Subject: Six-axis floor robot for our body shops

Hello,

We build car bodies under contract, run our own lines and repair every machine on them ourselves. We need a six-axis industrial robot arm that stands on the floor and carries spot-welding guns or pressings. Together with the other plants that would take it, plan for 600 a year.

It must carry 180 kg, with the load's centre up to 300 mm in front of the tool flange, and reach 2,667 mm from the swivel axis to the wrist centre. We need at least 90°/s on the first three axes, 150°/s on the wrist, and a return to the same point within ±0.2 mm. Our stations stand all round the robot, so the dead sector behind it may be 10° at most.

Our tools fit ISO 9409-1-125-6-M10. The base must stand on floor plates of 900 by 800 mm, which we drill to your pattern. Our lifting gear allows 1,250 kg. Supply is 400 V three-phase, 8 kW on average, through a separate control cabinet whose cables arrive behind the base. Our weld hoses run along the outside of the arm and need fixing points. Expect 5 to 40 °C, spatter and dust. ISO 10218-1 applies.

Crashes mostly damage the wrist: two fitters should exchange it within a shift. Greasing must need no dismantling, and after a weekend without power the robot must still know its position.

This is a middle-priced machine. We understand that you have machining, sheet-metal, welding, moulding and assembly shops, and the usual foundries, forges, gear makers, hardeners and coaters around you.

Regards,
Plant engineering

The designer's answer:

**Holding 180 kg at full stretch**

I start with the joints at rest. I take 1,075 mm from shoulder to elbow, then 1,260 mm along a forearm that lies 225 above the elbow, which is 1,280 mm in a straight line. The flange is 220 mm past the wrist centre and the load 300 mm past that. The load alone puts 180 × 9.81 × 2.875 = 5.1 kN m on the shoulder, 180 × 9.81 × 1.8 = 3.2 kN m on the elbow and 180 × 9.81 × 0.52 = 0.92 kN m on the wrist's bend. With the arm's own weight I estimate 10 kN m at the shoulder and 4.33 kN m at the elbow.

The shoulder motor gives 40 N m through a cycloidal reducer of 203.5, so 40 × 203.5 × 0.85 = 6.9 kN m. That cannot hold 10, so the shoulder needs a balancer. A counterweight 0.7 m behind the axis that gives 7.7 kN m would weigh 7,700 / (9.81 × 0.7) = 1,120 kg, nearly the whole mass allowance. A nitrogen gas spring does it with about 12 kg. It runs from a clevis low on the turret to a lug 198 mm from the shoulder, and pushes with 27 kN open and 43 kN shut. At full reach it gives about 40 kN × 0.194 m, just over 7.7 kN m. The price is paid over the robot's back, where its lever is only about a third as long and it leaves the drive an estimated 6.85 kN m.

The lower arm lies on the right side only, and the shoulder and elbow motors drive straight into their reducers from the left. A fork with a bearing on each side would spread the load, but its left leg would stand where the motors are. So each reducer's own bearings carry the joint. The elbow has a ratio of 192.4; its reducer's rating, 4.41 kN m, is the limit, not the 28 N m motor.

**Turning all the way round**

A motor on the swivel axis would block the way for cables, which would then have to wrap round the outside. I put the motor 150 mm to the left. A 22-tooth pinion turns a 98-tooth wheel on a hollow reducer of 35.6, 158.6 in all. A fixed pipe with a bore of 73 carries the cables up the middle. They twist 178° over 0.57 m, or 312°/m; the encoder cables bear 340, so they hang there loose, greased and untied.

At full stretch I estimate the inertia at 2,880 kg m². The reducer's peak of 7,840 N m accelerates that at 2.7 rad/s², so 120°/s takes 0.77 s.

A fixed end stop does not fit the 10° dead sector. With 2° of overrun at each end, 6° remain, which is 33 mm at the stop pin's radius of 315, and the sleeved pin itself is 30 wide. So the pin pushes a pivoted lever 21° aside until it meets one of two cast cheeks, and I get ±178°. The lever is laser-cut S355, 25 thick and 46 wide. In a full crash (½ × 2,880 × 2.09² = 6.3 kJ) it is meant to bend round the cheek and be renewed. I estimate 4 to 5 kJ for the lever and 2 for the brake, which is too close to call, so a full crash must be tested and the lever thickened if it fails. Shoulder and elbow have urethane buffers 2° past their ranges.

**Three drives through one forearm**

Wrist motors out at the wrist would be the simple layout. Three of 10 kg there add 30 × 9.81 × 1.28 = 377 N m at the elbow, which has 80 to spare. They go behind the gear case at the elbow instead, and drive three concentric shafts, 50, 35 and 20 across. The outer one turns the roll reducer at the forearm's front end. The other two cross the wrist on mitre gears to the bend and twist reducers. With the first gear pairs the ratios are 129, 129 and 86. The bend drive gives 10 × 129 × 0.85 × 0.98² = 1,050 N m.

The input pinions run at up to 20 m/s, so the spur gears are 16MnCr5, hobbed, case-hardened and ground on the flanks by an outside gear shop. Mitre gears are milled, hardened and lapped in pairs. The shafts are 42CrMo4, ground. No wire enters forearm or wrist, so nothing electrical there can twist off.

**Castings for 600 a year**

The links are hollow, with seats on several sides. Sand casting suits that at 600 a year; welded boxes would need many plates and a stress relief each. The castings have mostly 1.2° of draft, about 4 mm of stock on machined faces, and openings that hold the cores. The lower arm's core stands on three openings in its outer face and on the two cable ports. Both its hubs are cut in one holding, which keeps shoulder and elbow parallel.

The base is grey iron; the swivel's crash blow meets it on one of two low, thick cheeks. Turret, lower arm, elbow housing and wrist body are ductile iron, because they take the joint torques and crash blows. The other castings are A356 aluminium in T6, to save weight far out: forearm, tilting housing, side plate and the housing of the last reducer. The forearm tube is 154 across with 12 mm walls; at its root an estimated 3.4 kN m / 176 cm³ gives 19 MPa at rest. With the elbow's peak of 11 kN m and the threefold stress at the 5 mm drain hole it nears 150, too much for frequent peaks: before release the hole must move or the wall there thicken. Steel washers spread the load of the screws that clamp forearm and side plate.

Covers, brackets and connector panel are laser-cut steel, bent where needed. Motors, reducers, gas spring, bearings and seals are bought.

**Cables and hoses**

The plugs sit on a panel recessed in the rear box. The power connector has 40 A contacts for the main motors, 16 A for the wrist motors and a separate bank for the brakes. Above the pipe the harness loops past the shoulder, runs inside the lower arm and loops again to the elbow. Four D cells keep the encoders' turn counts. The customer's hoses get four M8 pads on the lower arm and two on the forearm.

**Putting it together and taking the wrist off**

The turret is built on its reducer, lowered onto the base and bolted from below. Reducer, lower arm and motor follow at the shoulder, then the elbow. Forearm and wrist are built on benches, and the wrist is shimmed there as a unit. It slides onto the two inner shafts and is held by twelve M10, so it comes off without opening the forearm. To refit it, a fitter must also take off the motors of these two shafts, and turn their wheels through the open bores until the keys enter. Bronze bushes hold the loose shaft ends near the centre meanwhile, and the sockets have lead-in cones. The gas spring is pinned empty and charged in place. Every reducer has a grease inlet that can be reached from outside. The outlets at shoulder and elbow lie under the hub caps, which would have to come off with three screws each, so the caps have a plugged opening of 25 over each outlet for a drain hose. The gas spring passes over the shoulder's cap when the lower arm stands upright; with the arm 45° above level it stays about 100 mm from the axis, and the outlets are only 36 from it. The last reducer's outlet in the middle of the tool flange is behind the tool, so a slanting hole of 4 leads to a second one in the flange's rim. Only 9 mm stand clear of the housing there. That is enough for an M6 plug and a ball-ended key but not for a hose, so the fitter turns this outlet down and catches the grease in a cup.

**Against the brief**

- Load: to be tested. On paper, and with the gas spring at room temperature, the drives hold it at rest, with thin margins: shoulder 6.85 of 6.9 kN m, elbow 4.33 of 4.41, and the wrist's bend 0.92 of 1.05 before its own weight. Such margins on estimated weights prove nothing yet; the moments must be worked out again from weighed parts, and any drive that falls short enlarged. At 5 °C the spring is 5 % weaker, and the shoulder needs 6.85 + 0.05 × 28 kN × 0.065 m = 6.94 kN m. Holding that takes 6,940 / 203.5 = 34 of the motor's 40 N m, even with no friction to help. Lifting takes 6,940 / (203.5 × 0.85) = 40.1 N m, but only for seconds and far below the motor's peak, so the motor can stay.
- Reach: met. The lower arm stops 10° above level, which costs 16 mm, so the shoulder stands 329 in front of the swivel axis and not 312, where the links would add up to 2,667 only with a level arm. The wrist centre gets to 329 + 1,075 × cos 10° + 1,280 = 2,668.
- Speed: met without load; the slowest main axis does 105°/s, the slowest wrist axis 170, with no motor above 3,800 of its 4,000 rpm. With the full load: to be tested.
- Return to a point: to be tested.
- Dead sector: met, 4°.
- Tool flange: met, with six M10 and a 10 mm pin hole on a circle of 125, a rim of 160 and a recess of 80.
- Floor plate: met, about 790 by 695 with the eyebolts. The pattern is eight M20, at ±192 along and ±302 across from the swivel axis, and at ±240 and ±268.
- Mass: met. A sum over the links with catalogue reducers comes to about 1,090 kg, of 1,250 allowed. Slings are chosen by this figure, so the specification says 1,090 until the first robot is weighed.
- Supply: 400 V and plugs at the rear met; 8 kW on average to be tested, as 25 kW of motors are installed.
- Hose fixing points: met.
- Greasing without dismantling: met, through the openings in the hub caps, the outlet in the tool flange's rim and, for the swivel, the base's side windows.
- Temperature, spatter and dust: to be tested, also with the shoulder lifting its full load at 5 °C.
- ISO 10218-1: to be assessed; the first three axes have mechanical stops. Whether the buffers stop the full load at full speed is still to be calculated.
- Wrist exchange in a shift, and position kept over a weekend: to be tested.
- Price: not costed; this must be done before release.

Three more weak spots come from my own choices and stay open. Gas spring and swivel peak together tilt the shoulder reducer by an estimated 14.5 kN m, and it bears 15. At 40 °C the spring is 7 % stronger, which makes 14.5 + 0.07 × (14.5 − 7.84) = 15.0, so I must ask the reducer's maker what it bears in short peaks. The encoder cables in the pipe have only 8 % of twist in hand, so they need an endurance test in the pipe. The shoulder motor's 42 A peak is 5 % over its contacts' lasting rating, for under a second at a time; I must confirm the connector ratings before ordering.

design.py (build123d, millimetres) builds the pieces and their assembly, and ends with product, the parts list, where each made piece names the folder of its shop programs. Its other words: bodies: what moves as one, the first standing still; joins: how the copies of a body hold; joints: a tree, each at 0 in the pose drawn; loops: pins that close a linkage; couples: gears, screws, belts and cables; followers: pushed along until they touch; order: each copy with the way it comes from, and how far; show: about six seconds of the product at work; stands: false if it is held, hung or bolted down; mounted: what a wall, door or bench holds; pushed: stays until it is moved on; yearly: how many are made in a year; spec: the ratings, loads, sizes and flows of such a product; drives: what moves each axis; tools: tool points with their payload; harnesses: wires and cables with their ends, holds and runs, cut to length; tolerances: datums, sizes and fits that matter, by piece. Part 1 of 5:

FILE: design.py
"""Six-axis floor robot, 180 kg payload, 2667 mm reach, with a gas-spring balancer."""

import math
from functools import cache
from types import SimpleNamespace as Sizes

from build123d import *


# Axes. In the robot's own frame x is forward, y is left and z is up.
SHOULDER_X, SHOULDER_Z = 329, 650  # so far forward that the reach is there with the lower arm 10 degrees above level
ARM_LENGTH = 1075
FOREARM_OFFSET, FOREARM_LENGTH = 225, 1260
FLANGE_DISTANCE = 220
ARM_ANGLE, WRIST_BEND = 135, 90  # parked: lower arm leaning back, forearm level, flange up

# Shop practice
DRAFT, STOCK, LEAD_IN, SHEET = 1.2, 4, 0.8, 3
CAST_BEVEL = STOCK + 1.5  # round a face that is machined; what the facing leaves of it breaks the edge
SHEET_BREAK, HOLE_BREAK, RIM_RUN = 0.4, 0.5, 2  # the broken edge of a sheet and of a hole; how far the chamfer of a round face may run out in the cast skin
RING_LEAD, RING_LEAD_ANGLE = 4, 20  # the cone that squeezes an O-ring into its bore
FLOAT = 0.5  # end play behind a bearing that must not locate
SLIP, PILOT_PLAY, GRIP = 0.04, 0.1, 0.02  # play of a small and of a large pilot; how much a pressed seat is under size
K5 = 0.01  # shafts are ground so much over their size, and the bores of pressed gears so much under it
H6 = 0.01  # a seat in which a bearing's ring slides is so much over its size
SHIM = 0.5  # behind each mitre gear; it is picked to set the mesh
WASHERS = {10: (10.5, 20, 2), 12: (13, 24, 2.5)}  # under screws on aluminium: bore, outside, thickness
DOWEL_LENGTH = {6: 16, 8: 20, 12: 50}
PIN_OVER = 0.015  # a hardened dowel pin is so much over its size
PITCH = {3: 0.5, 4: 0.7, 5: 0.8, 6: 1, 8: 1.25, 10: 1.5, 12: 1.75, 16: 2, 20: 2.5, 24: 3}
CLEARANCE = {3: 3.4, 4: 4.5, 5: 5.5, 6: 6.6, 8: 9, 10: 11, 12: 13.5, 16: 17.5, 20: 24}
HEAD = {3: 5.5, 4: 7, 5: 8.5, 6: 10, 8: 13, 10: 16, 12: 18, 16: 24}
# Parallel keys DIN 6885: shaft, width, height, seat depth; tubes take the low form
KEY15, KEY24, KEY35 = (15, 5, 5, 3), (24, 8, 7, 4), (35, 10, 8, 5)
LOW20, LOW30, LOW35, LOW50 = (20, 6, 4, 2.5), (30, 8, 5, 3), (35, 10, 6, 3.7), (50, 14, 6, 4)

# Servo motors: z runs from the flange face to the encoder
MAIN_MOTOR = Sizes(square=176, flange=18, pilot=114.3, circle=200, screw=12, shaft=35, reach=60, shoulder=7, end_screw=12,
                   key=KEY35, rotor=100, stator=152, brake=204, length=238)
J2_MOTOR = Sizes(**{**vars(MAIN_MOTOR), "rotor": 112, "stator": 174, "brake": 220, "length": 250})
WRIST_MOTOR = Sizes(square=130, flange=12, pilot=110, circle=145, screw=8, shaft=24, reach=40, shoulder=8, end_screw=8,
                    key=KEY24, rotor=68, stator=132, brake=178, length=212)

# Cycloidal reducers: z runs from the output face to the input side; cord and face give their O-rings, seat the motor's flange
J1_REDUCER = Sizes(length=115, body=380, flange=440, flange_z=(70, 100), circle=410, count=24, screw=12,
                   carrier=340, out_circle=280, out_count=18, out_screw=16, bore=132, cord=4, face=(150, 3), dowel=8)
J2_REDUCER = Sizes(length=170, body=353, flange=395, flange_z=(55, 87), circle=374, count=24, screw=12,
                   carrier=250, out_circle=200, out_count=18, out_screw=16, bore=60, cord=4, face=(145, 3), dowel=8, seat=210)
ARM_REDUCER = Sizes(length=137, body=300, flange=370, flange_z=(55, 87), circle=345, count=36, screw=12,
                    carrier=250, out_circle=200, out_count=18, out_screw=16, bore=60, cord=4, face=(145, 3), dowel=8, seat=190)  # at J3
J4_REDUCER = Sizes(length=77, body=180, flange=222, flange_z=(30, 55), circle=198, count=16, screw=8,
                   carrier=164, out_circle=146, out_count=12, out_screw=10, bore=62, cord=3, face=(110, 3), dowel=6)
J5_REDUCER = Sizes(length=68, body=158, flange=190, flange_z=(26, 48), circle=174, count=16, screw=8,
                   carrier=138, out_circle=112, out_count=12, out_screw=10, bore=48, cord=3, face=(88, 2), dowel=6)
J6_REDUCER = Sizes(length=56, body=130, flange=159, flange_z=(18, 38), circle=146, count=12, screw=8,
                   carrier=116, out_circle=98, out_count=12, out_screw=8, bore=26, cord=2, face=(68, 2), dowel=6)
PILOT_DEPTH = 5

# Bearings and lip seals: bore, outside, width
B6002, B6004, B6007, B6010, B6202 = (15, 32, 9), (20, 42, 12), (35, 62, 14), (50, 80, 16), (15, 35, 11)
B6807, B6822, B6902, B6906, B6912, GE40 = (35, 47, 7), (110, 140, 16), (15, 28, 7), (30, 47, 9), (60, 85, 13), (40, 62, 28)
RACE = 0.6  # the depth of a bearing's ball groove
CIRCLIP = Sizes(groove=33.7, width=1.3, thickness=1.2, inside=27.3)  # DIN 472, for a bore of 32
LARGE_CIRCLIP = Sizes(groove=83.5, width=2.7, thickness=2.5, inside=71)  # for a bore of 80
J4_CIRCLIP = Sizes(groove=65, width=2.15, thickness=2, inside=54)  # for a bore of 62
J5_CIRCLIP = Sizes(groove=44.5, width=1.85, thickness=1.75, inside=36.3)  # for a bore of 42
SHAFT_CIRCLIPS = {50: Sizes(groove=47, width=2.15, thickness=2, back=5.1, lug=6.9), 35: Sizes(groove=33, width=1.6, thickness=1.5, back=3.9, lug=5.6),
                  20: Sizes(groove=19, width=1.3, thickness=1.2, back=2.6, lug=4)}  # DIN 471, by shaft; back and lug are radial widths
PIPE_SEAL, SHAFT_SEAL, TRUNNION_SEAL = (85, 110, 12), (50, 68, 8), (60, 85, 8)

# Base
BOX_REAR, BOX_FRONT, BOX_HALF, BOX_HEIGHT = -456, -322, 270, 240
MOUTH_HALF, MOUTH_Z = 242, (26, 216)
TUNNEL_HALF, TUNNEL_HEIGHT = 222, 222
NECK_R, NECK_HEIGHT, BASE_WALL = 266, 244, 13
FOOT_X, FOOT_Y, FOOT_HEIGHT = (160, 330), 338, 34
FLOOR_BOLTS, EYEBOLT, FOOT_DOWEL = [(192, 302), (240, 268)], (298, 308), (296, 256)
EYEBOLT_SEAT, BOLT_SEAT, DOWEL_RELIEF = 38, 42, 22  # the first a height, the others across
BOX_EARTH = (-400, 88)  # x and z of the boss for the site's earth strap, on the box's right side
WINDOW_HALF, WINDOW_Y, WINDOW_HEIGHT = 118, 308, 150
WINDOW_OPENING, WINDOW_Z = 88, (42, 120)  # half its width; its sill and its roof
DECK_UNDER, DECK_Z = 122, 150
# J1 stop: a pin under the turret's dog swings a hammer-headed lever against one of two cheeks on the rear box
STOP_X, STOP_Z, CHEEK_TOP = -422, 245, 270
PIVOT_D, PIVOT_DEPTH, PIVOT_LENGTH, PIVOT_THREAD = 25, 19, 45, (20, 27)
LEVER_HUB, LEVER_WIDTH, LEVER_HEAD, LEVER_LENGTH, LEVER_THICKNESS = 28, 46, 64, 145, 25
CHEEK_NOSE, CHEEK_R, CHEEK_END = 42, 20, (-388, 106)  # the nose lies so far along the lever
DOG_X, DOG_Z, STOP_PIN, STOP_PIN_DEPTH, STOP_SLEEVE = 315, 275, (25, 70), 43, (30, 25)  # across and high
LEVER_SWING = math.degrees(math.asin((LEVER_WIDTH + STOP_SLEEVE[0]) / 2 / (-STOP_X - DOG_X)))
PANEL_X, PANEL_Z, PANEL_SCREWS = -386, 28, [(y, z) for y in (-218, 218) for z in (66, 172)]
BOX_WALL_X, BASE_EARTH, J1_OUTLET = BOX_FRONT - BASE_WALL - 3, (4 - NECK_R, -6, 153), (56, 0)
PIPE_SEAT, PIPE_BORE, PIPE_TOP, GUIDE_SEAT = 84, 73, 346, 72

# Turret
TURRET_SEAT, TURRET_PARTING, TURRET_SHELF, TURRET_TOP = 250, 288, 309, 362
J1_MOTOR_Y, J1_MOTOR_Z = 150, 405
J1_WHEEL_Z, J1_BEARING_Z, PIPE_SEAL_Z, GUIDE_Z = 277, 305, 324, 351
J2_CARRIER_Y = -140
J2_BORE_STOCK = 2 * STOCK  # so that the wall round the bore is thick enough to be fed
J2_RANGE, J3_RANGE, OVERRUN = (10, 155), (-80, 190), 2  # the stops lie so many degrees past each range
BUFFER, ELBOW_BUFFER = (60, 25), (45, 20)  # across and high
BUFFER_AT, REAR_BUFFER_AT = (509, -82, 414), (102, -25, 708)
ANCHOR = (-93, 422)  # lower balancer pin, x and z
BALANCER_Y, EAR_GAP, EAR_THICKNESS = -248, 100, 38
PIN_FACE = -BALANCER_Y + EAR_GAP / 2 + EAR_THICKNESS
PIN_D, PIN_TIP, PIN_HEAD, PIN_CIRCLE = 45, 25, 82, 64
TIP_FILLET, EYE_CORNER = 1.5, 0.6  # in the pin's two loaded shoulders; the second is also the chamfer of a GE40's bore
PIN_PAD = (50, 64, 6)  # the pad round the lower pin: its radius, how far under the pin it ends square, and how proud it stands
TOOLING_HOLES = [(170, -310), (-170, 238), (-190, -258)]
RIB_ANGLE, RIB_Y, RIB_FOOT = 14, (-69, -38), 330
RIB_TOE, TOE_BLEND = -112, 30  # against fatigue the rib's rear end flares into the turntable: where along the rib, and the radius
RIB_CLIP, SHOULDER_CLIP, ELBOW_CLIPS = (24, -363), (0, -134), [(55, 120), (-136, 0)]  # screws of the harness clips
J1_NIPPLE, J2_NIPPLE, J3_NIPPLE = (-150, -130), (122, 0), (-40, -116)  # from each motor's axis

# Lower arm. In its own frame x runs from shoulder to elbow, -y is its front, z points to the right.
ARM_INNER, ARM_PARTING, HUB_FACE, ARM_OUTER, BOSS_INNER = 60, 180, 195, 322, 166
HUB_R, BOSS_R, LUG_R = 215, 167, 66
LUG = (21, -197)  # upper balancer pin
ARM_EDGE, ARM_WALL, PANEL_DEPTH = 9, 11, 9
CORE_HOLES, CORE_HOLE_D, CORE_WINDOW = [(728, -92), (342, -105)], 58, (538, -102)
CAP_D, CAP_CIRCLE, CAP_SEAT = 236, 156, 46  # the cap's seat lies this far from the reducer's face
CAP_PORT = 25  # plugged openings in the cap, over the grease outlets
ARM_PADS = [(402, -137), (402, -73), (797, -116), (797, -52)]  # bosses for a hose pack
PORTS, PORT_D = [(380, -120, 72), (700, -128, 154)], 64  # cable ports in the inner face

# Elbow housing and forearm, measured from J3
J3_CARRIER_Y = -205
WRIST_MOTOR_X, FOREARM_ROOT, FOREARM_END = 150, 300, 915
ROOT_R, TUBE_R, BULGE_R, TUBE_WALL = 103, 77, 111, 12
ROOT_FLANGE, ROOT_SPIGOT, ROOT_CIRCLE = 18, 140, 184
ROOT_RING, ROOT_RING_X = (137, 2), FOREARM_ROOT - 7  # O-ring on the forearm's spigot
SIDE_HOLE_X, SIDE_HOLE_D, SIDE_HOLE_FACE = 246, 52, 108
FOREARM_PADS = (500, 700)
DRAIN_X = 360  # grease that passes a shaft seal shows here
BULKHEAD, J4_INLET_X = (862, 876), 883  # the wall that closes the J4 grease chamber
# J3 stops: two lugs on the housing's web, and two buffers at the ends of a bar on the arm
ELBOW_STOP_R, ELBOW_STOP_Y, ELBOW_LUGS = 222, -141, (24, 68)
ELBOW_STOP_ANGLES = (ELBOW_LUGS[0] + 90 + J3_RANGE[0] - OVERRUN, ELBOW_LUGS[1] - 270 + J3_RANGE[1] + OVERRUN)  # from the line to the shoulder
J4_CARRIER_X = FOREARM_END + J4_REDUCER.flange_z[1]

# Wrist, measured from its centre
WRIST_SEAT_X, WRIST_FLANGE = J4_CARRIER_X - FOREARM_LENGTH, 22
WRIST_NECK_R, DRUM_R, DRUM_RIGHT, DRUM_LEFT = 45, 98, -58, 76
DRUM_TAPER = (72, 46)  # the radius of the drum's small end, and the y at which it reaches its full size
DISC_R, LEG_INNER, LEG_OUTER, LEG_SHAFT_Y = 107, -64, -146, -112
BRIDGE_BOTTOM, BRIDGE_TOP, BARREL_R, BARREL_TOP = 106, 146, 96, 211
J5_RANGE = 128  # each way
PLATE_INNER, PLATE_OUTER = 96, 152
J5_CARRIER_Y = DRUM_LEFT + J5_REDUCER.flange_z[1]
J6_CARRIER_Z = BRIDGE_TOP + J6_REDUCER.length
COVER_D, COVER_CIRCLE = 152, 138
TRAIN_FLOOR, TRAIN_Z, J6_RELIEF = 122, 128, 2
IDLER_SHANK, IDLER_GRIP = 20, 0.05  # the idler pin stands in the aluminium bridge with a fit H7/u6, tight also when warm
# The side plate sits on a saddle of the bridge. Six M12 at 42 kN hold 2160 N m by friction (0.15), more than J5's peak; the dowels locate it
SADDLE, SADDLE_R, SADDLE_Y = [(104, 76), (104, 101), (59, BRIDGE_TOP)], 104, 54  # one side's corners, x and z
PLATE_SCREW, PLATE_SCREWS = 12, [(side * x, z) for side in (-1, 1) for x, z in ((14, 128), (65, 117), (84, 95))]
PLATE_DOWEL, PLATE_DOWELS = 12, [(-40, 126), (40, 126)]
TRUNNION_SEAL_Y, TRUNNION_BEARING_Y, TRUNNION_END = -62, -70.5, -82.5
LID_SCREWS, LID_DOWELS, LID_PORT_Y = [(-40, -98), (40, -98)], [(-52, -68), (84, 0)], -130
TOOL = Sizes(rim=160, circle=125, count=6, screw=10, recess=80, pin=10)  # ISO 9409-1-125-6-M10

# Gearing
J1_MODULE, J1_TEETH = 2.5, (22, 98)
SPUR_MODULE, SPUR_WIDTH = 2, 16
WRIST_DRIVES = {"J4": Sizes(teeth=(52, 64), angle=-31, x=215, ratio=105), "J5": Sizes(teeth=(52, 64), angle=38, x=195, ratio=105),
                "J6": Sizes(teeth=(36, 46), angle=119, x=175, ratio=67)}
TRAIN_TEETH, IDLER_TEETH, TRAIN_WIDTH = 24, 32, 14
IDLER_BEARING_Z = TRAIN_Z + (TRAIN_WIDTH - B6002[2]) / 2
SMALL_HUB = 26
# The wrist has two stub shafts in bearings of its own, whose keyed sockets slide onto the long shafts; measured back from its centre
STUB_BEARING, MIDDLE_SOCKET, INNER_STUB_BEARING, INNER_SOCKET = 153, (252, 294), 192, (218, 250)
SOCKET_CONES, KEY_SLIDE = {35: (2, 6), 20: (1.5, 4)}, 0.05  # by shaft: how wide and deep the lead-in is; play of a key that slides in
KEY_FLARES = {35: (15, 16), 20: (9, 10)}  # a 60 degree cone opens each keyway's mouth: how far off the axis, and across
BUSH_GAP = 0.5
LARGE_MITRE = Sizes(module=3.5, teeth=24, front=31, back=62, hub=42, key=LOW30)  # front and back from the apex
SMALL_MITRE = Sizes(module=3, teeth=16, front=19, back=34, hub=SMALL_HUB, key=KEY15)
J1_RATIO, J2_RATIO, J3_RATIO = 35.6, 203.5, 192.4
BACKLASH, SHAFT_CHAMFER = 0.12, 0.3


# ---------------------------------------------------------------- outlines and bodies


def polar(radius, angle, centre=(0, 0)):
    return centre[0] + radius * math.cos(math.radians(angle)), centre[1] + radius * math.sin(math.radians(angle))


def ring(diameter, count, start=0.0, centre=(0, 0)):
    """The places of a bolt circle."""
    return [polar(diameter / 2, start + 360 * k / count, centre) for k in range(count)]


def corners(places):
    return [(sx * x, sy * y) for sx in (1, -1) for sy in (1, -1) for x, y in places]


def closed(arcs):
    """The face inside a chain of corners (one point) and arcs (three points), joined by lines."""
    edges = []
    for arc, following in zip(arcs, arcs[1:] + arcs[:1]):
        if len(arc) == 3:
            edges.append(Edge.make_three_point_arc(*arc))
        if (following[0] - arc[-1]).length > 1e-6:
            edges.append(Edge.make_line(arc[-1], following[0]))
    face = Face(Wire(edges))
    return face if face.normal_at().Z > 0 else -face


def rounded(*corners):
    """A polygon through corners (x, y) or (x, y, radius)."""
    points, arcs = [Vector(*c[:2]) for c in corners], []
    for k, (corner, p) in enumerate(zip(corners, points)):
        if len(corner) < 3:
            arcs.append([p])
            continue
        back, on = (points[k - 1] - p).normalized(), (points[(k + 1) % len(points)] - p).normalized()
        half = math.acos(back.dot(on)) / 2
        run, rise = corner[2] / math.tan(half), corner[2] / math.sin(half) - corner[2]
        arcs.append([p + back * run, p + (back + on).normalized() * rise, p + on * run])
    return closed(arcs)


def belt(*circles):
    """The outline of a belt laid anticlockwise round circles (x, y, radius); a negative radius is a hollow."""
    normals = [math.degrees(math.atan2(b[1] - a[1], b[0] - a[0]) - math.acos((a[2] - b[2]) / math.dist(a[:2], b[:2])))
               for a, b in zip(circles, circles[1:] + circles[:1])]
    arcs = []
    for k, (x, y, r) in enumerate(circles):
        wrap = (normals[k] - normals[k - 1]) % math.copysign(360, r)
        arcs.append([Vector(*polar(r, normals[k - 1] + wrap * t, (x, y))) for t in (0, 0.5, 1)])
    return closed(arcs)


def oblong(x0, x1, y0, y1, radius=None):
    return rounded(*[(x, y, radius) if radius else (x, y) for x, y in ((x0, y0), (x1, y0), (x1, y1), (x0, y1))])


def along_x(x=0, y=0, z=0, way=1):
    """A plane that looks along x; its own x is y."""
    return Plane((x, y, z), x_dir=(0, 1, 0), z_dir=(way, 0, 0))


def along_y(x=0, y=0, z=0, way=1):
    return Plane((x, y, z), x_dir=(1, 0, 0), z_dir=(0, way, 0))


def along_z(x=0, y=0, z=0, way=1):
    return Plane((x, y, z), x_dir=(1, 0, 0), z_dir=(0, 0, way))


def radial(angle, centre=(0, 0)):
    """A plane that looks outward at this angle; its own x is z."""
    return Plane((*centre, 0), x_dir=(0, 0, 1), z_dir=(*polar(1, angle), 0))


def spun(*corners, on=Plane.XY):
    """A body of revolution from corners (radius, height) or (radius, height, edge radius)."""
    return Solid.revolve(Plane.XZ * rounded(*corners), 360, Axis.Z).moved(on.location)


def rod(d, z0, z1, on=Plane.XY, at=(0, 0)):
    return Solid.make_cylinder(d / 2, abs(z1 - z0)).moved(on.location * Pos(*at, min(z0, z1)))


def prism(face, z0, z1, on=Plane.XY):
    return Solid.extrude(face, (0, 0, z1 - z0)).moved(on.location * Pos(0, 0, z0))


def drafted(face, z0, z1, edge=0, on=Plane.XY, draft=DRAFT):
    """An outline drawn from z0 to z1 with draft, its far edge rounded."""
    body = Solid.extrude_taper(face, (0, 0, abs(z1 - z0)), draft)
    if edge:
        body = body.fillet(edge, body.faces().sort_by(Axis.Z)[-1].edges())
    return (body if z1 > z0 else body.mirror(Plane.XY)).moved(on.location * Pos(0, 0, z0))


def upright(face, y0, y1, edge):
    """A wall of this outline in x and z that thins upward by the draft, its edges rounded."""
    box = face.bounding_box()
    plan = oblong(box.min.X - 50, box.max.X + 50, y0, y1)
    wall = (prism(face, -y1 - 5, -y0 + 5, Plane.XZ) & drafted(plan, box.min.Y - 1, box.max.Y + 1, draft=1)).solid()
    sides = [f for f in wall.faces() if abs(f.normal_at().Y) > 0.9]
    return wall.fillet(edge, [e for f in sides for e in f.edges() if e.center().Z > box.min.Y + 1])


def blended(first, second, radius):
    """Two bodies cast as one, with a fillet where they meet."""
    both = (first + second).solid()
    return both.fillet(radius, new_edges(first, second, combined=both))


# ---------------------------------------------------------------- the outsides of the castings, with their machining stock

ELBOW_PARTING, ZERO_PAD = -81, 202
J2_MOTOR_Y, J3_MOTOR_Y = J2_CARRIER_Y + J2_REDUCER.seat, J3_CARRIER_Y + ARM_REDUCER.seat
SPIGOT_END = FOREARM_ROOT - 12
SKIRT_X = WRIST_SEAT_X - J4_REDUCER.flange_z[0] + 3


def cheeks():
    """The plans of the two blocks that the stop lever meets, and is bent round in a crash."""
    nose = polar(LEVER_WIDTH / 2 + CHEEK_R, LEVER_SWING + 90, polar(CHEEK_NOSE, LEVER_SWING, (STOP_X, 0)))
    circles = [(*nose, CHEEK_R), (*CHEEK_END, CHEEK_R), (BOX_REAR + 26, CHEEK_END[1] + 4, 14), (BOX_REAR + 26, 56, 14)]
    return [belt(*circles), belt(*[(x, -y, radius) for x, y, radius in circles[::-1]])]


@cache
def base_skin():
    with BuildPart() as skin:
        add(spun((0, -STOCK), (NECK_R, -STOCK), (NECK_R - 5, NECK_HEIGHT, 4), (0, NECK_HEIGHT)))
        add(drafted(oblong(BOX_REAR, BOX_FRONT, -BOX_HALF, BOX_HALF, 14), -STOCK, BOX_HEIGHT, 6))
        add(drafted(oblong(BOX_FRONT - 30, -100, -TUNNEL_HALF, TUNNEL_HALF, 24), -STOCK, TUNNEL_HEIGHT, 14))
        add(drafted(oblong(-WINDOW_HALF, WINDOW_HALF, -WINDOW_Y, WINDOW_Y, 14), -STOCK, WINDOW_HEIGHT, 8))
        for way in (1, -1):
            add(drafted(oblong(*sorted(way * x for x in FOOT_X), -FOOT_Y, FOOT_Y, 32), -STOCK, FOOT_HEIGHT, 6))
        gusset = upright(rounded((230, 20), (350, 20), (262, 170, 20), (230, 175)), -12, 12, 5)
        for angle in (33, -33):
            add(gusset.rotate(Axis.Z, angle))
        add(drafted(Pos(STOP_X, 0) * Face(Wire.make_circle(LEVER_HUB)), BOX_HEIGHT - 5, STOP_Z + STOCK))
        add([drafted(plan, BOX_HEIGHT - 1, CHEEK_TOP, 3) for plan in cheeks()])
        add(drafted(oblong(-18, 18, -18, 18, 17), -BOX_HALF + 8, -BOX_HALF - 6, 2, along_y(BOX_EARTH[0], 0, BOX_EARTH[1])))
        with Locations(*corners([EYEBOLT])):
            add(spun((0, FOOT_HEIGHT - 10), (27.5, FOOT_HEIGHT - 10), (26.5, EYEBOLT_SEAT + 3), (0, EYEBOLT_SEAT + 3)))
    return skin.part.solid()


COLUMN = [(300, 92, 250, -120, 125), (345, 103, 286, -72, 118), (385, 110, 339, -50, 106), (450, 113, 412, -47, 80),
          (530, 119, 472, -46, 44), (630, 135, 497, -45, 5)]  # height, rear, front, right, left


def column(wall=0, rows=COLUMN):
    return Solid.make_loft([Pos(0, 0, z) * oblong(x0 + wall, x1 - wall, y0 + wall, y1 - wall, 16).outer_wire()
                            for z, x0, x1, y0, y1 in rows])


@cache
def turret_skin():
    shoulder = along_y(SHOULDER_X, 0, SHOULDER_Z)
    seat, motor = J2_CARRIER_Y + J2_REDUCER.flange_z[1], J2_MOTOR_Y
    ear = rounded((-187, 302), (83, 302), (39, 350, 60), (9, 494, 26), (-169, 494, 76))
    with BuildPart() as skin:
        # Turntable in three tiers
        add(spun((0, TURRET_SEAT - STOCK), (271, TURRET_SEAT - STOCK), (272, TURRET_PARTING), (288, TURRET_PARTING), (287, 312, 14), (236, 316, 6),
                 (234, 338, 10), (190, 341, 6), (188, TURRET_TOP, 10), (0, TURRET_TOP)))
        add(drafted(rounded((-216, -140, 20), (-222, -349, 34), (60, -352, 300), (250, -326, 16), (170, -215, 40), (170, -150, 20)),
                    TURRET_PARTING, TURRET_SHELF, 6))
        add(drafted(belt((-170, 238, 26), (-150, 160, 40), (-90, 205, 40)), TURRET_PARTING, TURRET_SHELF, 6))
        plinth = drafted(oblong(-94, 94, J1_MOTOR_Y - 94, J1_MOTOR_Y + 94, 22), 300, J1_MOTOR_Z + STOCK).solid()
        add(plinth.chamfer(CAST_BEVEL, None, plinth.edges().group_by(Axis.Z)[-1]))
        dog = belt((DOG_X, 0, 32), (222, 0, 48))  # of the J1 stop
        add([drafted(dog, TURRET_PARTING, DOG_Z - 2), drafted(dog, TURRET_PARTING, DOG_Z + STOP_PIN_DEPTH + 14, 5)])
        # Shoulder housing on its column, and the rib behind it
        add(column())
        add(spun((0, seat - STOCK), (201, seat - STOCK), (199, 36, 18), (164, motor + STOCK, 14), (0, motor + STOCK), on=shoulder))
        rib = upright(rounded((-128, RIB_FOOT), (168, RIB_FOOT), (161, 708, 20), (-121, 708, 135)), *RIB_Y, 7)
        add(rib.rotate(Axis.Z, RIB_ANGLE))
        toe = spun((0, -8), (53, -8), (53, -1), (22, 4, TOE_BLEND), (12, 78), (0, 78), on=along_z(RIB_TOE, sum(RIB_Y) / 2, TURRET_TOP))
        add(toe.rotate(Axis.Z, RIB_ANGLE))
        # Balancer clevis
        for y in (BALANCER_Y - EAR_GAP / 2 - EAR_THICKNESS, BALANCER_Y + EAR_GAP / 2):
            add(upright(ear, y - 1, y + EAR_THICKNESS + 1, 7))
        half, drop, proud = PIN_PAD
        pad = belt((0, 0, half), (6 - half, 6 - drop, 6), (half - 6, 6 - drop, 6))
        add(prism(pad, PIN_FACE - 20, PIN_FACE + proud, along_y(ANCHOR[0], 0, ANCHOR[1], -1)))
        # Shelves of the two shoulder buffers
        shelf, (x, y, pad) = BUFFER_AT[2], REAR_BUFFER_AT
        add(upright(rounded((307, shelf - 30), (457, shelf - 30), (547, shelf - 19, 8), (547, shelf, 6), (307, shelf, 6)), -118, -8, 5))
        add(upright(rounded((347, shelf - 15), (532, shelf - 15), (487, 560, 10), (347, 560, 10)), -42, -12, 5))
        add(upright(rounded((121, 620), (152, 620), (152, pad, 3), (x - 35, pad, 3), (x - 35, pad - 20, 8)), y - 33, y + 34, 2))
    return skin.part.solid()


ARM_OUTLINE = [(0, 0, HUB_R), (-68, -226, -20), (*LUG, LUG_R), (230, -488, -250), (480, 1768, 2000), (ARM_LENGTH, 0, BOSS_R),
               (776, 224, -200), (600, 1520, -1500), (338, 244, -200)]


ELBOW_BUFFERS = [Pos(ARM_LENGTH, 0, -ELBOW_STOP_Y) * Rot(0, 0, 180 + angle) * along_y(ELBOW_STOP_R, -way * ELBOW_BUFFER[1], 0, way).location
                 for angle, way in zip(ELBOW_STOP_ANGLES, (1, -1))]


def stop_blocks():
    """On the arm's inner face: the block that meets the rear shoulder buffer, and the bar of the elbow buffers"""
    x, _, z = REAR_BUFFER_AT
    rear = Rot(0, 0, -J2_RANGE[1] - OVERRUN) * Pos(x - SHOULDER_X, z + BUFFER[1] - SHOULDER_Z) * oblong(-26, 32, -1, 36, 6)
    ends = [(frame * Pos(way * side, 0, 0.5)).position for frame, way in zip(ELBOW_BUFFERS, (1, -1)) for side in (-26, 26)]
    return [drafted(rear, ARM_INNER + 10, 6, 3), drafted(rounded(*[(p.X, p.Y, 3) for p in ends[::-1]]), BOSS_INNER + 6, 116, 2, draft=1)]


@cache
def arm_skin():
    outline = belt(*ARM_OUTLINE)
    edge_on = rounded((-300, ARM_INNER), (270, ARM_INNER, 420), (640, BOSS_INNER, 900), (1300, BOSS_INNER),
                      (1300, 268), (900, ARM_OUTER, 700), (-300, ARM_OUTER))
    with BuildPart() as skin:
        add(drafted(outline, ARM_PARTING, ARM_OUTER + 5))
        add(drafted(outline, ARM_PARTING, ARM_INNER - 5))
        extrude(Plane.XZ * edge_on, 400, both=True, mode=Mode.INTERSECT)
        flanks = [f for f in skin.faces() if abs(f.normal_at().Z) < 0.1]
        faces = [f for f in skin.faces() if f not in flanks]
        fillet([e for f in faces for e in f.edges() if any(e in flank.edges() for flank in flanks)], ARM_EDGE)
        # The outer half stops short of the shoulder, in an arch over the balancer
        arch = rounded((-260, -260), (-75, -260), (-52, -196, 40), (-22, -143, 40), (165, -143, 48),
                       (206, -30, 200), (250, 70, 200), (270, 260), (-260, 260))
        add(drafted(arch, ARM_OUTER + 5, HUB_FACE), mode=Mode.SUBTRACT)
        relief = rounded((-90, -300), (300, -300), (300, -256), (10, -217, 200), (-90, -213))
        add(drafted(relief, ARM_INNER - 5, -BALANCER_Y - EAR_GAP / 2 - EAR_THICKNESS), mode=Mode.SUBTRACT)
        add(spun((0, ARM_OUTER - 5), (PIN_HEAD / 2 + 11, ARM_OUTER - 5), (PIN_HEAD / 2 + 6, PIN_FACE + STOCK), (0, PIN_FACE + STOCK), on=along_z(*LUG)))
        # Boss for an optional stop that narrows the elbow's range
        add(spun((0, 150), (21, 150), (17, BOSS_R + 24, 8), (0, BOSS_R + 25), on=along_y(ARM_LENGTH + 8, 0, 216)))
        panel = rounded((262, -188, 20), (600, -172, 900), (884, -138, 20), (872, -22, 20), (600, -18, 900), (285, -8, 20))
        add(drafted(panel, ARM_OUTER + 1, ARM_OUTER - PANEL_DEPTH, 3, draft=20), mode=Mode.SUBTRACT)
        with Locations(*ARM_PADS):
            add(spun((0, ARM_OUTER - PANEL_DEPTH), (16, ARM_OUTER - PANEL_DEPTH), (12, ARM_OUTER, 2), (0, ARM_OUTER)))
    return skin.part.solid()


# Gear case: x, and five circles (y, z, radius) about the forearm's axis
GEAR_CASE = [(WRIST_MOTOR_X - STOCK, (-88, 120, 20), (-12, -8, 90), (50, -108, 20), (148, -106, 20), (140, 118, 20)),
             (176, (-85, 117, 23), (-11, -7, 90), (54, -105, 23), (145, -104, 23), (137, 116, 23)),
             (204, (-62, 88, 42), (-9, -6, 90), (76, -81, 48), (124, -80, 46), (114, 92, 47)),
             (230, (-28, 40, 68), (-5, -4, 87), (92, -62, 67), (105, -60, 66), (92, 68, 66)),
             (250, (-7, 9, 80), (-1, -1, 84), (91, -58, 62), (101, -57, 62), (76, 50, 56))]


@cache
def elbow_skin():
    forearm = along_x(0, 0, FOREARM_OFFSET)
    seat, motor = J3_CARRIER_Y + ARM_REDUCER.flange_z[1], J3_MOTOR_Y
    with BuildPart() as skin:
        add(spun((0, seat - STOCK), (189, seat - STOCK), (191, ELBOW_PARTING + 9, 30), (150, motor + STOCK, 14), (0, motor + STOCK), on=along_y()))
        web = rounded((165, -40, 20), (280, 150, 20), (190, 222, 20), (70, 222, 150), (-135, 120, 20))
        add([drafted(web, -ELBOW_PARTING, side, 12, Plane.XZ) for side in (44, 112)])
        for angle, way in zip(ELBOW_LUGS, (1, -1)):
            lug = Rot(0, 0, angle) * oblong(ELBOW_STOP_R - 23, ELBOW_STOP_R + 24, *sorted((-way, 35 * way)), 4)
            add(drafted(lug, -ELBOW_PARTING, 162, 3, Plane.XZ, 1))
        add([drafted(oblong(-ZERO_PAD, -180, -22, 22, 6), -ELBOW_PARTING, side, 4, Plane.XZ) for side in (70, 114)])
        case = Solid.make_loft([(forearm.offset(x) * belt(*circles)).outer_wire() for x, *circles in GEAR_CASE])
        rear, *circles = GEAR_CASE[0]
        bevel = [forearm.offset(rear + run) * belt(*[(y, z, radius - CAST_BEVEL + run) for y, z, radius in circles]) for run in (-1, 120)]
        add(case & Solid.make_loft([face.outer_wire() for face in bevel], ruled=True))
        add(rod(2 * ROOT_R, 190, FOREARM_ROOT + STOCK, forearm))
        add(drafted(oblong(172, FOREARM_ROOT - 6, -46, 46, 16), 60, SIDE_HOLE_FACE, 6, along_y(0, 0, FOREARM_OFFSET, -1), 4))
    return skin.part.solid()


@cache
def forearm_skin():
    with BuildPart() as skin:
        add(spun((0, SPIGOT_END - STOCK), (ROOT_SPIGOT / 2 + STOCK, SPIGOT_END - STOCK + 1.5), (ROOT_SPIGOT / 2 + STOCK, FOREARM_ROOT - STOCK),
                 (ROOT_R, FOREARM_ROOT - STOCK + 1), (ROOT_R, FOREARM_ROOT + ROOT_FLANGE + 2), (TUBE_R, FOREARM_ROOT + ROOT_FLANGE + 3, 12),
                 (TUBE_R, 812, 90), (BULGE_R, 884, 30), (BULGE_R, FOREARM_END + 3), (0, FOREARM_END + 7)))
        for z in FOREARM_PADS:  # pads for a hose pack
            add(spun((0, TUBE_R - 8), (24, TUBE_R - 8), (16, TUBE_R + 6, 3), (0, TUBE_R + 6), on=along_y(0, 0, z)))
    return skin.part.solid()


@cache
def wrist_skin():
    front = WRIST_SEAT_X + WRIST_FLANGE
    neck = spun((0, SKIRT_X - 7), (BULGE_R + 2, SKIRT_X - 3), (BULGE_R + 2, front - 1), (BULGE_R - 1, front + 2), (66, front + 3),
                (61, front + 8), (60, -205, 60), (WRIST_NECK_R, -168, 40), (WRIST_NECK_R, -30), (0, -30), on=along_x())
    drum = spun((0, TRUNNION_END - 4), (34, TRUNNION_END - 3), (35, DRUM_RIGHT - 2), (DRUM_TAPER[0], DRUM_RIGHT, 6), (DRUM_R, DRUM_TAPER[1], 20),
                (DRUM_R, DRUM_LEFT + 2), (0, DRUM_LEFT + 6), on=along_y())
    return blended(neck, drum, 5)


def over_saddle(top, foot):
    """The outline in x and z that side plate and saddle share."""
    (x0, _), (x1, z1), (x2, z2) = SADDLE
    side = [(x0, foot, 8), (x1, z1, 20), (x2 + z2 - top, top, 8)]
    return rounded(*side, *[(-x, z, radius) for x, z, radius in side[::-1]])


@cache
def tilt_skin():
    with BuildPart() as skin:
        add(spun((0, LEG_OUTER - 5), (76, LEG_OUTER - 2), (DISC_R - 1.5, -128, 22), (DISC_R, LEG_INNER - 3, 10), (0, LEG_INNER + 2), on=along_y()))
        loft([Pos(0, 0, z) * oblong(-half, half, y, -68, 24) for z, half, y in ((40, 84, -134), (85, 58, -141), (128, 42, -146))])
        loft([Pos(0, 0, z) * belt((0, LEG_SHAFT_Y, lobe), (half - 50, -6, 50), (half - 50, 6, 50), (end - 12, PLATE_INNER - 9, 12),
                                  (12 - end, PLATE_INNER - 9, 12), (50 - half, 6, 50), (50 - half, -6, 50))
              for z, half, lobe, end in ((BRIDGE_BOTTOM, 57, 30, 52), (131, 93, 38, 59), (BRIDGE_TOP + 3, BARREL_R, 40, 61))], ruled=True)
        for side in (1, -1):  # J5 stops: the neck meets a shallow seat under each edge of the bridge, past each end of the range
            add(rod(2 * WRIST_NECK_R, 0, BARREL_TOP).rotate(Axis.Y, side * (180 - J5_RANGE - OVERRUN)), mode=Mode.SUBTRACT)
        saddle = over_saddle(BRIDGE_TOP + 3, SADDLE[0][1]) - Face(Wire.make_circle(SADDLE_R))
        add(prism(saddle.face(), -PLATE_INNER - 3, -SADDLE_Y, Plane.XZ))
        add(spun((0, LEG_INNER - 6), (55, LEG_INNER - 6), (52, TRUNNION_SEAL_Y + 2.5), (0, TRUNNION_SEAL_Y + 2.5), on=along_y()))
    return skin.part.solid()


@cache
def barrel_skin():
    with BuildPart() as skin:
        add(spun((0, BRIDGE_TOP - 3), (BARREL_R - 1, BRIDGE_TOP - 3), (BARREL_R - 3, BARREL_TOP, 7), (0, BARREL_TOP)))
        add(drafted(belt((0, LEG_SHAFT_Y, 40), (0, 0, BARREL_R - 3)), BRIDGE_TOP - 3, BRIDGE_TOP + 14, 9))
        add(spun((0, BRIDGE_TOP + 10), (40, BRIDGE_TOP + 10), (8, BARREL_TOP - 22), (0, BARREL_TOP - 22), on=along_z(0, 12 - BARREL_R)))  # blend to the leg
    return skin.part.solid()


@cache
def plate_skin():
    with BuildPart() as skin:
        add(spun((0, PLATE_INNER - 3), (DISC_R, PLATE_INNER - 3), (DISC_R - 1.5, 136, 22), (80, PLATE_OUTER, 10), (0, PLATE_OUTER), on=along_y()))
        add(drafted(over_saddle(BRIDGE_TOP, 10), 3 - PLATE_INNER, -132, 6, Plane.XZ))
    return skin.part.solid()


# ---------------------------------------------------------------- machined features
# A set-up is a plane that looks at the spindle, and the features cut from that side, in that plane's coordinates.


def facing(name, d, floor, cored=0, at=(0, 0), stock=8):
    """A round face that stands free all round; cored is the hole that the casting has in it."""
    return Sizes(kind="facing", name=name, d=d, top=floor + stock, floor=floor, cored=cored, places=[at])


def flat(name, box, floor, stock=6, entry=1):
    """A face that is open toward +x, or with entry -1 toward -x."""
    return Sizes(kind="flat", name=name, box=box, top=floor + stock, floor=floor, entry=entry)


def pocket(name, d, top, floor, cored=0, places=((0, 0),), fit=False, lead=True):
    """A round pocket; one that fits has a lead-in."""
    return Sizes(kind="pocket", name=name, d=d, top=top, floor=floor, cored=cored, places=places, fit=fit, lead=fit and lead)


def sealed_bore(name, d, top, floor, stock=STOCK):
    """A cored bore that takes a spigot with an O-ring."""
    return Sizes(**{**vars(pocket(name, d, top, floor, d - 2 * stock, fit=True)), "lead": "ring"})


def lead_of(cut):
    """How wide and how deep the lead-in of a bore is."""
    if cut.lead == "ring":
        return RING_LEAD * math.tan(math.radians(RING_LEAD_ANGLE)), RING_LEAD
    return (LEAD_IN, LEAD_IN) if cut.lead is True else (cut.lead, cut.lead)


def spigot(name, d, outside, top, floor, chamfer=LEAD_IN):
    return Sizes(kind="spigot", name=name, d=d, outside=outside, top=top, floor=floor, chamfer=chamfer)


def back_face(name, d, outside, top, width=8):
    """The far side of a flange, where screw heads bear, or a groove round a spigot."""
    return Sizes(kind="back_face", name=name, d=d, outside=outside, top=top, floor=top - width)


def broken_rim(name, d, face, places=((0, 0),), way=1):
    """A round face ends at this diameter in a 45 degree chamfer; with way -1 it is the far side of a flange."""
    return Sizes(kind="rim", name=name, d=d, top=face, floor=face - way * RIM_RUN, places=places)


def broken_mouth(name, d, face, places=((0, 0),)):
    return Sizes(kind="mouth", name=name, d=d, top=face, floor=face - LEAD_IN, places=places)


def sloped_mouth(name, d, heights):
    """The broken edge of a round hole in a curved face; heights: of that edge, in even steps all round."""
    return Sizes(kind="slope", name=name, d=d, top=max(heights), floor=min(heights), drops=[z - max(heights) for z in heights])


def broken_outline(name, face, bend=None):
    """The edges of a flat face, all but its round holes. Of a sheet, only the outer edge beyond the x of its bend."""
    return Sizes(kind="outline", name=name, top=face, floor=face - (SHEET_BREAK if bend else LEAD_IN), bend=bend)


def outline_of(faces, plane, z):
    """The largest face that looks at the spindle from this height."""
    return max((f for f in faces if f.geom_type == GeomType.PLANE and f.normal_at().dot(plane.z_dir) > 0.999
                and abs(plane.to_local_coords(f.center()).Z - z) < 0.01), key=lambda f: f.area)


def ring_groove(top, at=(0, 0), clip=CIRCLIP):
    return Sizes(kind="groove", name="circlip groove", d=clip.groove, top=top, floor=top - clip.width, places=[at], lead=False)


def holes(name, places, d, top, depth, ream=False, lead=True, point=140):
    return Sizes(kind="holes", name=name, places=places, d=d, top=top, floor=top - depth, ream=ream, lead=ream and lead, thread=0, point=point)


def tapped(name, places, size, top, depth):
    return Sizes(kind="holes", name=name, places=places, d=round(size - PITCH[size] + 0.01, 1), top=top,
                 floor=top - depth - math.ceil(2 * PITCH[size]), ream=False, lead=False, thread=size, depth=depth, point=140)


def countersunk(cut, proud=0):
    """A hole whose mouth lies open to the hand; its top stands so far over the finished face."""
    return Sizes(**{**vars(cut), "lead": HOLE_BREAK + proud})


def dowel_hole(name, circle, d, face, centre=(0, 0)):
    """The dowel that clocks a bolt circle stands on it, between two screws."""
    return holes(f"{name} dowel", ring(circle, 1, 0, centre), d, face, DOWEL_LENGTH[d] / 2 + 1, ream=True)


def zero_hole(name, at, face):
    """In the parked pose the two holes of an axis lie in line, and take a two-pin gauge"""
    return countersunk(holes(f"{name} zero hole", [at], 6, face + 1, 8, ream=True, point=118), 1)


def removed(cut):
    """The solids that a feature takes away."""
    if cut.kind == "flat":
        return [prism(oblong(*cut.box, 10), cut.floor, cut.top)]
    r = cut.d / 2
    if cut.kind == "rim":
        over = (3 * cut.top - cut.floor) / 2
        return [Pos(*place) * spun((r - RIM_RUN / 2, over), (r + RIM_RUN, cut.floor), (r + RIM_RUN, over)) for place in cut.places]
    if cut.kind == "mouth":
        return [Pos(*place) * spun((0, cut.floor - 1), (r - 1, cut.floor - 1), (r + LEAD_IN + 1, cut.top + 1), (0, cut.top + 1)) for place in cut.places]
    if cut.kind == "slope":
        count, foot = len(cut.drops), [cut.top + drop - HOLE_BREAK for drop in cut.drops]
        loops = [(r - 1, [cut.floor - 2] * count), (r - 1, [z - 1 for z in foot]), (r + 2, [z + 2 for z in foot]), (r + 2, [cut.top + 2] * count)]
        splines = [Edge.make_spline([(*at, z) for at, z in zip(ring(2 * radius, count), heights)], periodic=True, parameters=list(range(count + 1)))
                   for radius, heights in loops]
        return [Solid.make_loft([Wire([spline]) for spline in splines], ruled=True)]
    if cut.kind == "back_face":
        return [spun((r, cut.floor), (cut.outside / 2, cut.floor), (cut.outside / 2, cut.top), (r, cut.top))]
    if cut.kind == "spigot":
        return [spun((r, cut.floor), (cut.outside / 2, cut.floor), (cut.outside / 2, cut.top), (r - cut.chamfer, cut.top), (r, cut.top - cut.chamfer))]
    wall, point = [(r, cut.floor), (r, cut.top)], 0
    if cut.kind != "facing" and cut.lead:
        wide, deep = lead_of(cut)
        wall = [(r, cut.floor), (r, cut.top - deep), (r + wide, cut.top)]
    if cut.kind == "holes":
        point = math.tan(math.radians(90 - cut.point / 2))
        if cut.ream:  # the drill goes a little deeper than the reamer
            wall = [(r - 0.15, cut.floor - 0.6), (r - 0.15, cut.floor), *wall]
        if cut.thread:
            wall = [(r, cut.floor), (r, cut.top - cut.depth), (cut.thread / 2, cut.top - cut.depth), *[(x - r + cut.thread / 2, z) for x, z in wall[1:]]]
    tool = spun((0, wall[0][1] - point * wall[0][0]), *wall, (0, cut.top))
    return [Pos(*place) * tool for place in cut.places]


def machine(setups):
    """Cuts the features of these set-ups from the part that is being built."""
    for plane, cuts in setups.values():
        for cut in cuts:
            if cut.kind == "outline":
                chamfer([e for wire in outline_of(faces(), plane, cut.top).wires() if len(wire.edges()) > 1 for e in wire.edges()], cut.top - cut.floor)
            else:
                add([plane.location * solid for solid in removed(cut)], mode=Mode.SUBTRACT, clean=False)


def case_holes(reducer):
    return ring(reducer.circle, reducer.count, 180 / reducer.count)


def carrier_holes(reducer, centre=(0, 0)):
    return ring(reducer.out_circle, reducer.out_count, 180 / reducer.out_count, centre)


def motor_holes(motor, centre=(0, 0)):
    return ring(motor.circle, 4, 45, centre)


def motor_seat(name, motor, face, wall, at=(0, 0)):
    return [pocket(f"{name} motor pilot", motor.pilot, face, face - wall, motor.pilot - 2 * STOCK, [at], fit=True),
            tapped(f"{name} motor screws", motor_holes(motor, at), motor.screw, face, 1.5 * motor.screw + 3)]


def case_seat(name, reducer, face, outside, stock=STOCK):
    depth = reducer.length - reducer.flange_z[1] + 2
    return [facing(f"{name} reducer face", outside, face, reducer.body - 2 * stock),
            sealed_bore(f"{name} reducer bore", reducer.body, face, face - depth, stock),
            tapped(f"{name} case screws", case_holes(reducer), reducer.screw, face, reducer.screw + 12),
            dowel_hole(f"{name} case", reducer.circle, reducer.dowel, face)]


def carrier_dowel(name, reducer, face, centre=(0, 0)):
    return dowel_hole(f"{name} carrier", reducer.out_circle, reducer.dowel, face, centre)


# ---------------------------------------------------------------- base

BASE_HOLES = {"top": (along_z(), [countersunk(holes("locating holes", corners([FOOT_DOWEL]), 8, FOOT_HEIGHT, FOOT_HEIGHT + 6))]),
              "underside": (along_z(way=-1), [holes("dowel reliefs", corners([FOOT_DOWEL]), DOWEL_RELIEF, STOCK, 10, point=118),
                                              tapped("J1 grease outlet", [J1_OUTLET], 8, 3 - DECK_UNDER, 33)]),
              "rear": (along_x(way=-1), [tapped("panel screws", [(y, -z) for y, z in PANEL_SCREWS], 6, -PANEL_X - SHEET, 13),
                                         tapped("earth screw", [(BASE_EARTH[1], -BASE_EARTH[2])], 6, -BASE_EARTH[0], 10)]),
              "left side": (along_y(), [zero_hole("J1", (0, -232), NECK_R - 5)]),
              "right side": (along_y(way=-1), [tapped("site earth", [BOX_EARTH], 8, BOX_HALF + 6, 26)])}

BASE_CUTS = {
    "underside": (along_z(way=-1), [
        flat("floor face", (BOX_REAR - 15, FOOT_X[1] + 15, -FOOT_Y - 15, FOOT_Y + 15), 0),
        holes("floor bolts", corners(FLOOR_BOLTS), CLEARANCE[20], 0, FOOT_HEIGHT + 2),
        tapped("eyebolts", corners([EYEBOLT]), 24, 0, EYEBOLT_SEAT + 9),
        broken_outline("floor face", 0),
        broken_mouth("floor bolts and eyebolts", CLEARANCE[20], 0, corners([*FLOOR_BOLTS, EYEBOLT])),
        broken_mouth("dowel reliefs", DOWEL_RELIEF, 0, corners([FOOT_DOWEL])),
        pocket("carrier screw seats", 30, 5 - DECK_UNDER, -DECK_UNDER, places=carrier_holes(J1_REDUCER))]),
    "top": (along_z(), [
        facing("deck", 384, DECK_Z + PILOT_DEPTH, PIPE_SEAT - 2 * STOCK, stock=5),
        pocket("J1 carrier pilot", J1_REDUCER.carrier, DECK_Z + PILOT_DEPTH, DECK_Z, PIPE_SEAT - 2 * STOCK, fit=True),
        pocket("cable pipe seat", PIPE_SEAT, DECK_Z, DECK_UNDER - 5, PIPE_SEAT - 2 * STOCK, fit=True),
        holes("J1 carrier screws", carrier_holes(J1_REDUCER), CLEARANCE[16], DECK_Z, 30),
        carrier_dowel("J1", J1_REDUCER, DECK_Z),
        facing("stop pad", 2 * LEVER_HUB + 6, STOP_Z, at=(STOP_X, 0), stock=5),
        pocket("stop pivot seat", PIVOT_D, STOP_Z, STOP_Z - PIVOT_DEPTH, places=[(STOP_X, 0)], fit=True),
        tapped("stop pivot", [(STOP_X, 0)], PIVOT_THREAD[0], STOP_Z - PIVOT_DEPTH, 34),
        pocket("floor bolt seats", BOLT_SEAT, FOOT_HEIGHT + 1, FOOT_HEIGHT - 2, CLEARANCE[20], corners(FLOOR_BOLTS)),
        pocket("eyebolt seats", 58, EYEBOLT_SEAT + 4, EYEBOLT_SEAT, places=corners([EYEBOLT])),
        broken_mouth("floor bolt seats", BOLT_SEAT, FOOT_HEIGHT, corners(FLOOR_BOLTS)),
        broken_mouth("floor bolts", CLEARANCE[20], FOOT_HEIGHT - 2, corners(FLOOR_BOLTS)),
        broken_rim("eyebolt seats", 52, EYEBOLT_SEAT, corners([EYEBOLT])),
        broken_rim("stop pad", 2 * LEVER_HUB - 2, STOP_Z, [(STOP_X, 0)])])}


@cache
def base_room():
    """What the main core leaves open: rear box, cable tunnel, the room under the deck, both side windows and their sills."""
    with BuildPart() as room:
        low, high = MOUTH_Z
        mouth = rounded((-MOUTH_HALF, low, 10), (MOUTH_HALF, low, 10), (MOUTH_HALF, high, 10), (72, high, 4), (72, high - 18, 8),
                        (-72, high - 18, 8), (-72, high, 4), (-MOUTH_HALF, high, 10))
        add(prism(mouth, BOX_REAR - 60, BOX_REAR + 26, along_x()))
        add(prism(oblong(-MOUTH_HALF - 11, MOUTH_HALF + 11, low - 12, high + 10, 12), BOX_REAR + 24, BOX_WALL_X, along_x()))
        for y, z in PANEL_SCREWS:
            boss = oblong(*sorted(math.copysign(side, y) for side in (abs(y) - 12, BOX_HALF)), z - 13, z + 13, 8)
            add(prism(boss, PANEL_X + SHEET, BOX_WALL_X, along_x()), mode=Mode.SUBTRACT)
        add(prism(oblong(BASE_WALL + 3 - TUNNEL_HALF, TUNNEL_HALF - BASE_WALL - 3, -40, TUNNEL_HEIGHT - BASE_WALL, 10), BOX_FRONT - 25, -120, along_x()))
        add([rod(2 * NECK_R - 8, DECK_UNDER - 3, NECK_HEIGHT), prism(oblong(BOX_REAR, PANEL_X + 10, -62, 62, 12), high - 18, BOX_HEIGHT),
             prism(oblong(BOX_REAR, PANEL_X + 28, -140, 140, 12), high - 2, BOX_HEIGHT)], mode=Mode.SUBTRACT)  # the roof is thicker under the stop
        add(spun((0, -40), (NECK_R - BASE_WALL, -40), (NECK_R - BASE_WALL - 3, DECK_UNDER - 3, 10), (0, DECK_UNDER - 3)))
        add(prism(oblong(-WINDOW_OPENING, WINDOW_OPENING, *WINDOW_Z, 10), -WINDOW_Y - 50, WINDOW_Y + 50, Plane.XZ))
        x, y = WINDOW_HALF - BASE_WALL - 3, WINDOW_Y - BASE_WALL - 1  # both sills are hollow from below
        add(drafted(oblong(-x, x, -y, y, 14), -STOCK, WINDOW_Z[0] - BASE_WALL - 1, 8))
        add(rod(PIPE_SEAT - 2 * STOCK, 0, DECK_Z + 40))
    return room.part.solid()


def base_well():
    """The well that the J1 reducer stands in."""
    inner = NECK_R - BASE_WALL - 5
    return spun((0, DECK_Z + PILOT_DEPTH + 3), (184, DECK_Z + PILOT_DEPTH + 3), (190, DECK_Z - 8, 5), (inner - 3, DECK_Z - 8, 10),
                (inner, NECK_HEIGHT + 1), (0, NECK_HEIGHT + 1))


def make_base():
    with BuildPart() as base:
        add(base_skin())
        add(base_well(), mode=Mode.SUBTRACT)
        add(base_room(), mode=Mode.SUBTRACT)
        machine(BASE_HOLES)
        machine(BASE_CUTS)
    return base.part


# ---------------------------------------------------------------- turret


def pin_seat(at, face):
    """The bore of a balancer pin through both ears, and the face for its head."""
    return [facing("balancer pin face", face, PIN_FACE, at=at),
            pocket("balancer pin bore", PIN_D, PIN_FACE, PIN_FACE - EAR_THICKNESS - 2, places=[at], fit=True),
            holes("balancer pin's tip", [at], PIN_TIP, PIN_FACE - EAR_THICKNESS - EAR_GAP, EAR_THICKNESS + 2, ream=True, lead=False),
            tapped("pin screws", ring(PIN_CIRCLE, 4, 45, at), 8, PIN_FACE, 18)]


RIB_FACE = Plane(Rot(0, 0, RIB_ANGLE) * Pos(0, RIB_Y[1], RIB_FOOT - 1) * Rot(1, 0, 0) * along_y().location)
TURRET_HOLES = {"top": (along_z(), [countersunk(holes("tooling holes", TOOLING_HOLES, 8, TURRET_SHELF, 26)),
                                    *[tapped("buffer", [(x, y)], 10, z, 19) for x, y, z in (BUFFER_AT, REAR_BUFFER_AT)]]),
                "underside": (along_z(way=-1), [countersunk(holes("tooling holes", [(x, -y) for x, y in TOOLING_HOLES], 8, -TURRET_PARTING, 3))]),
                "rib": (RIB_FACE, [tapped("clip screw", [RIB_CLIP], 6, 0, 12)]),
                "left side": (along_y(), [zero_hole("J1", (0, -266), 271.5)]),
                "front": (along_x(SHOULDER_X, 0, SHOULDER_Z), [zero_hole("J2", (-10, 0), 200)])}
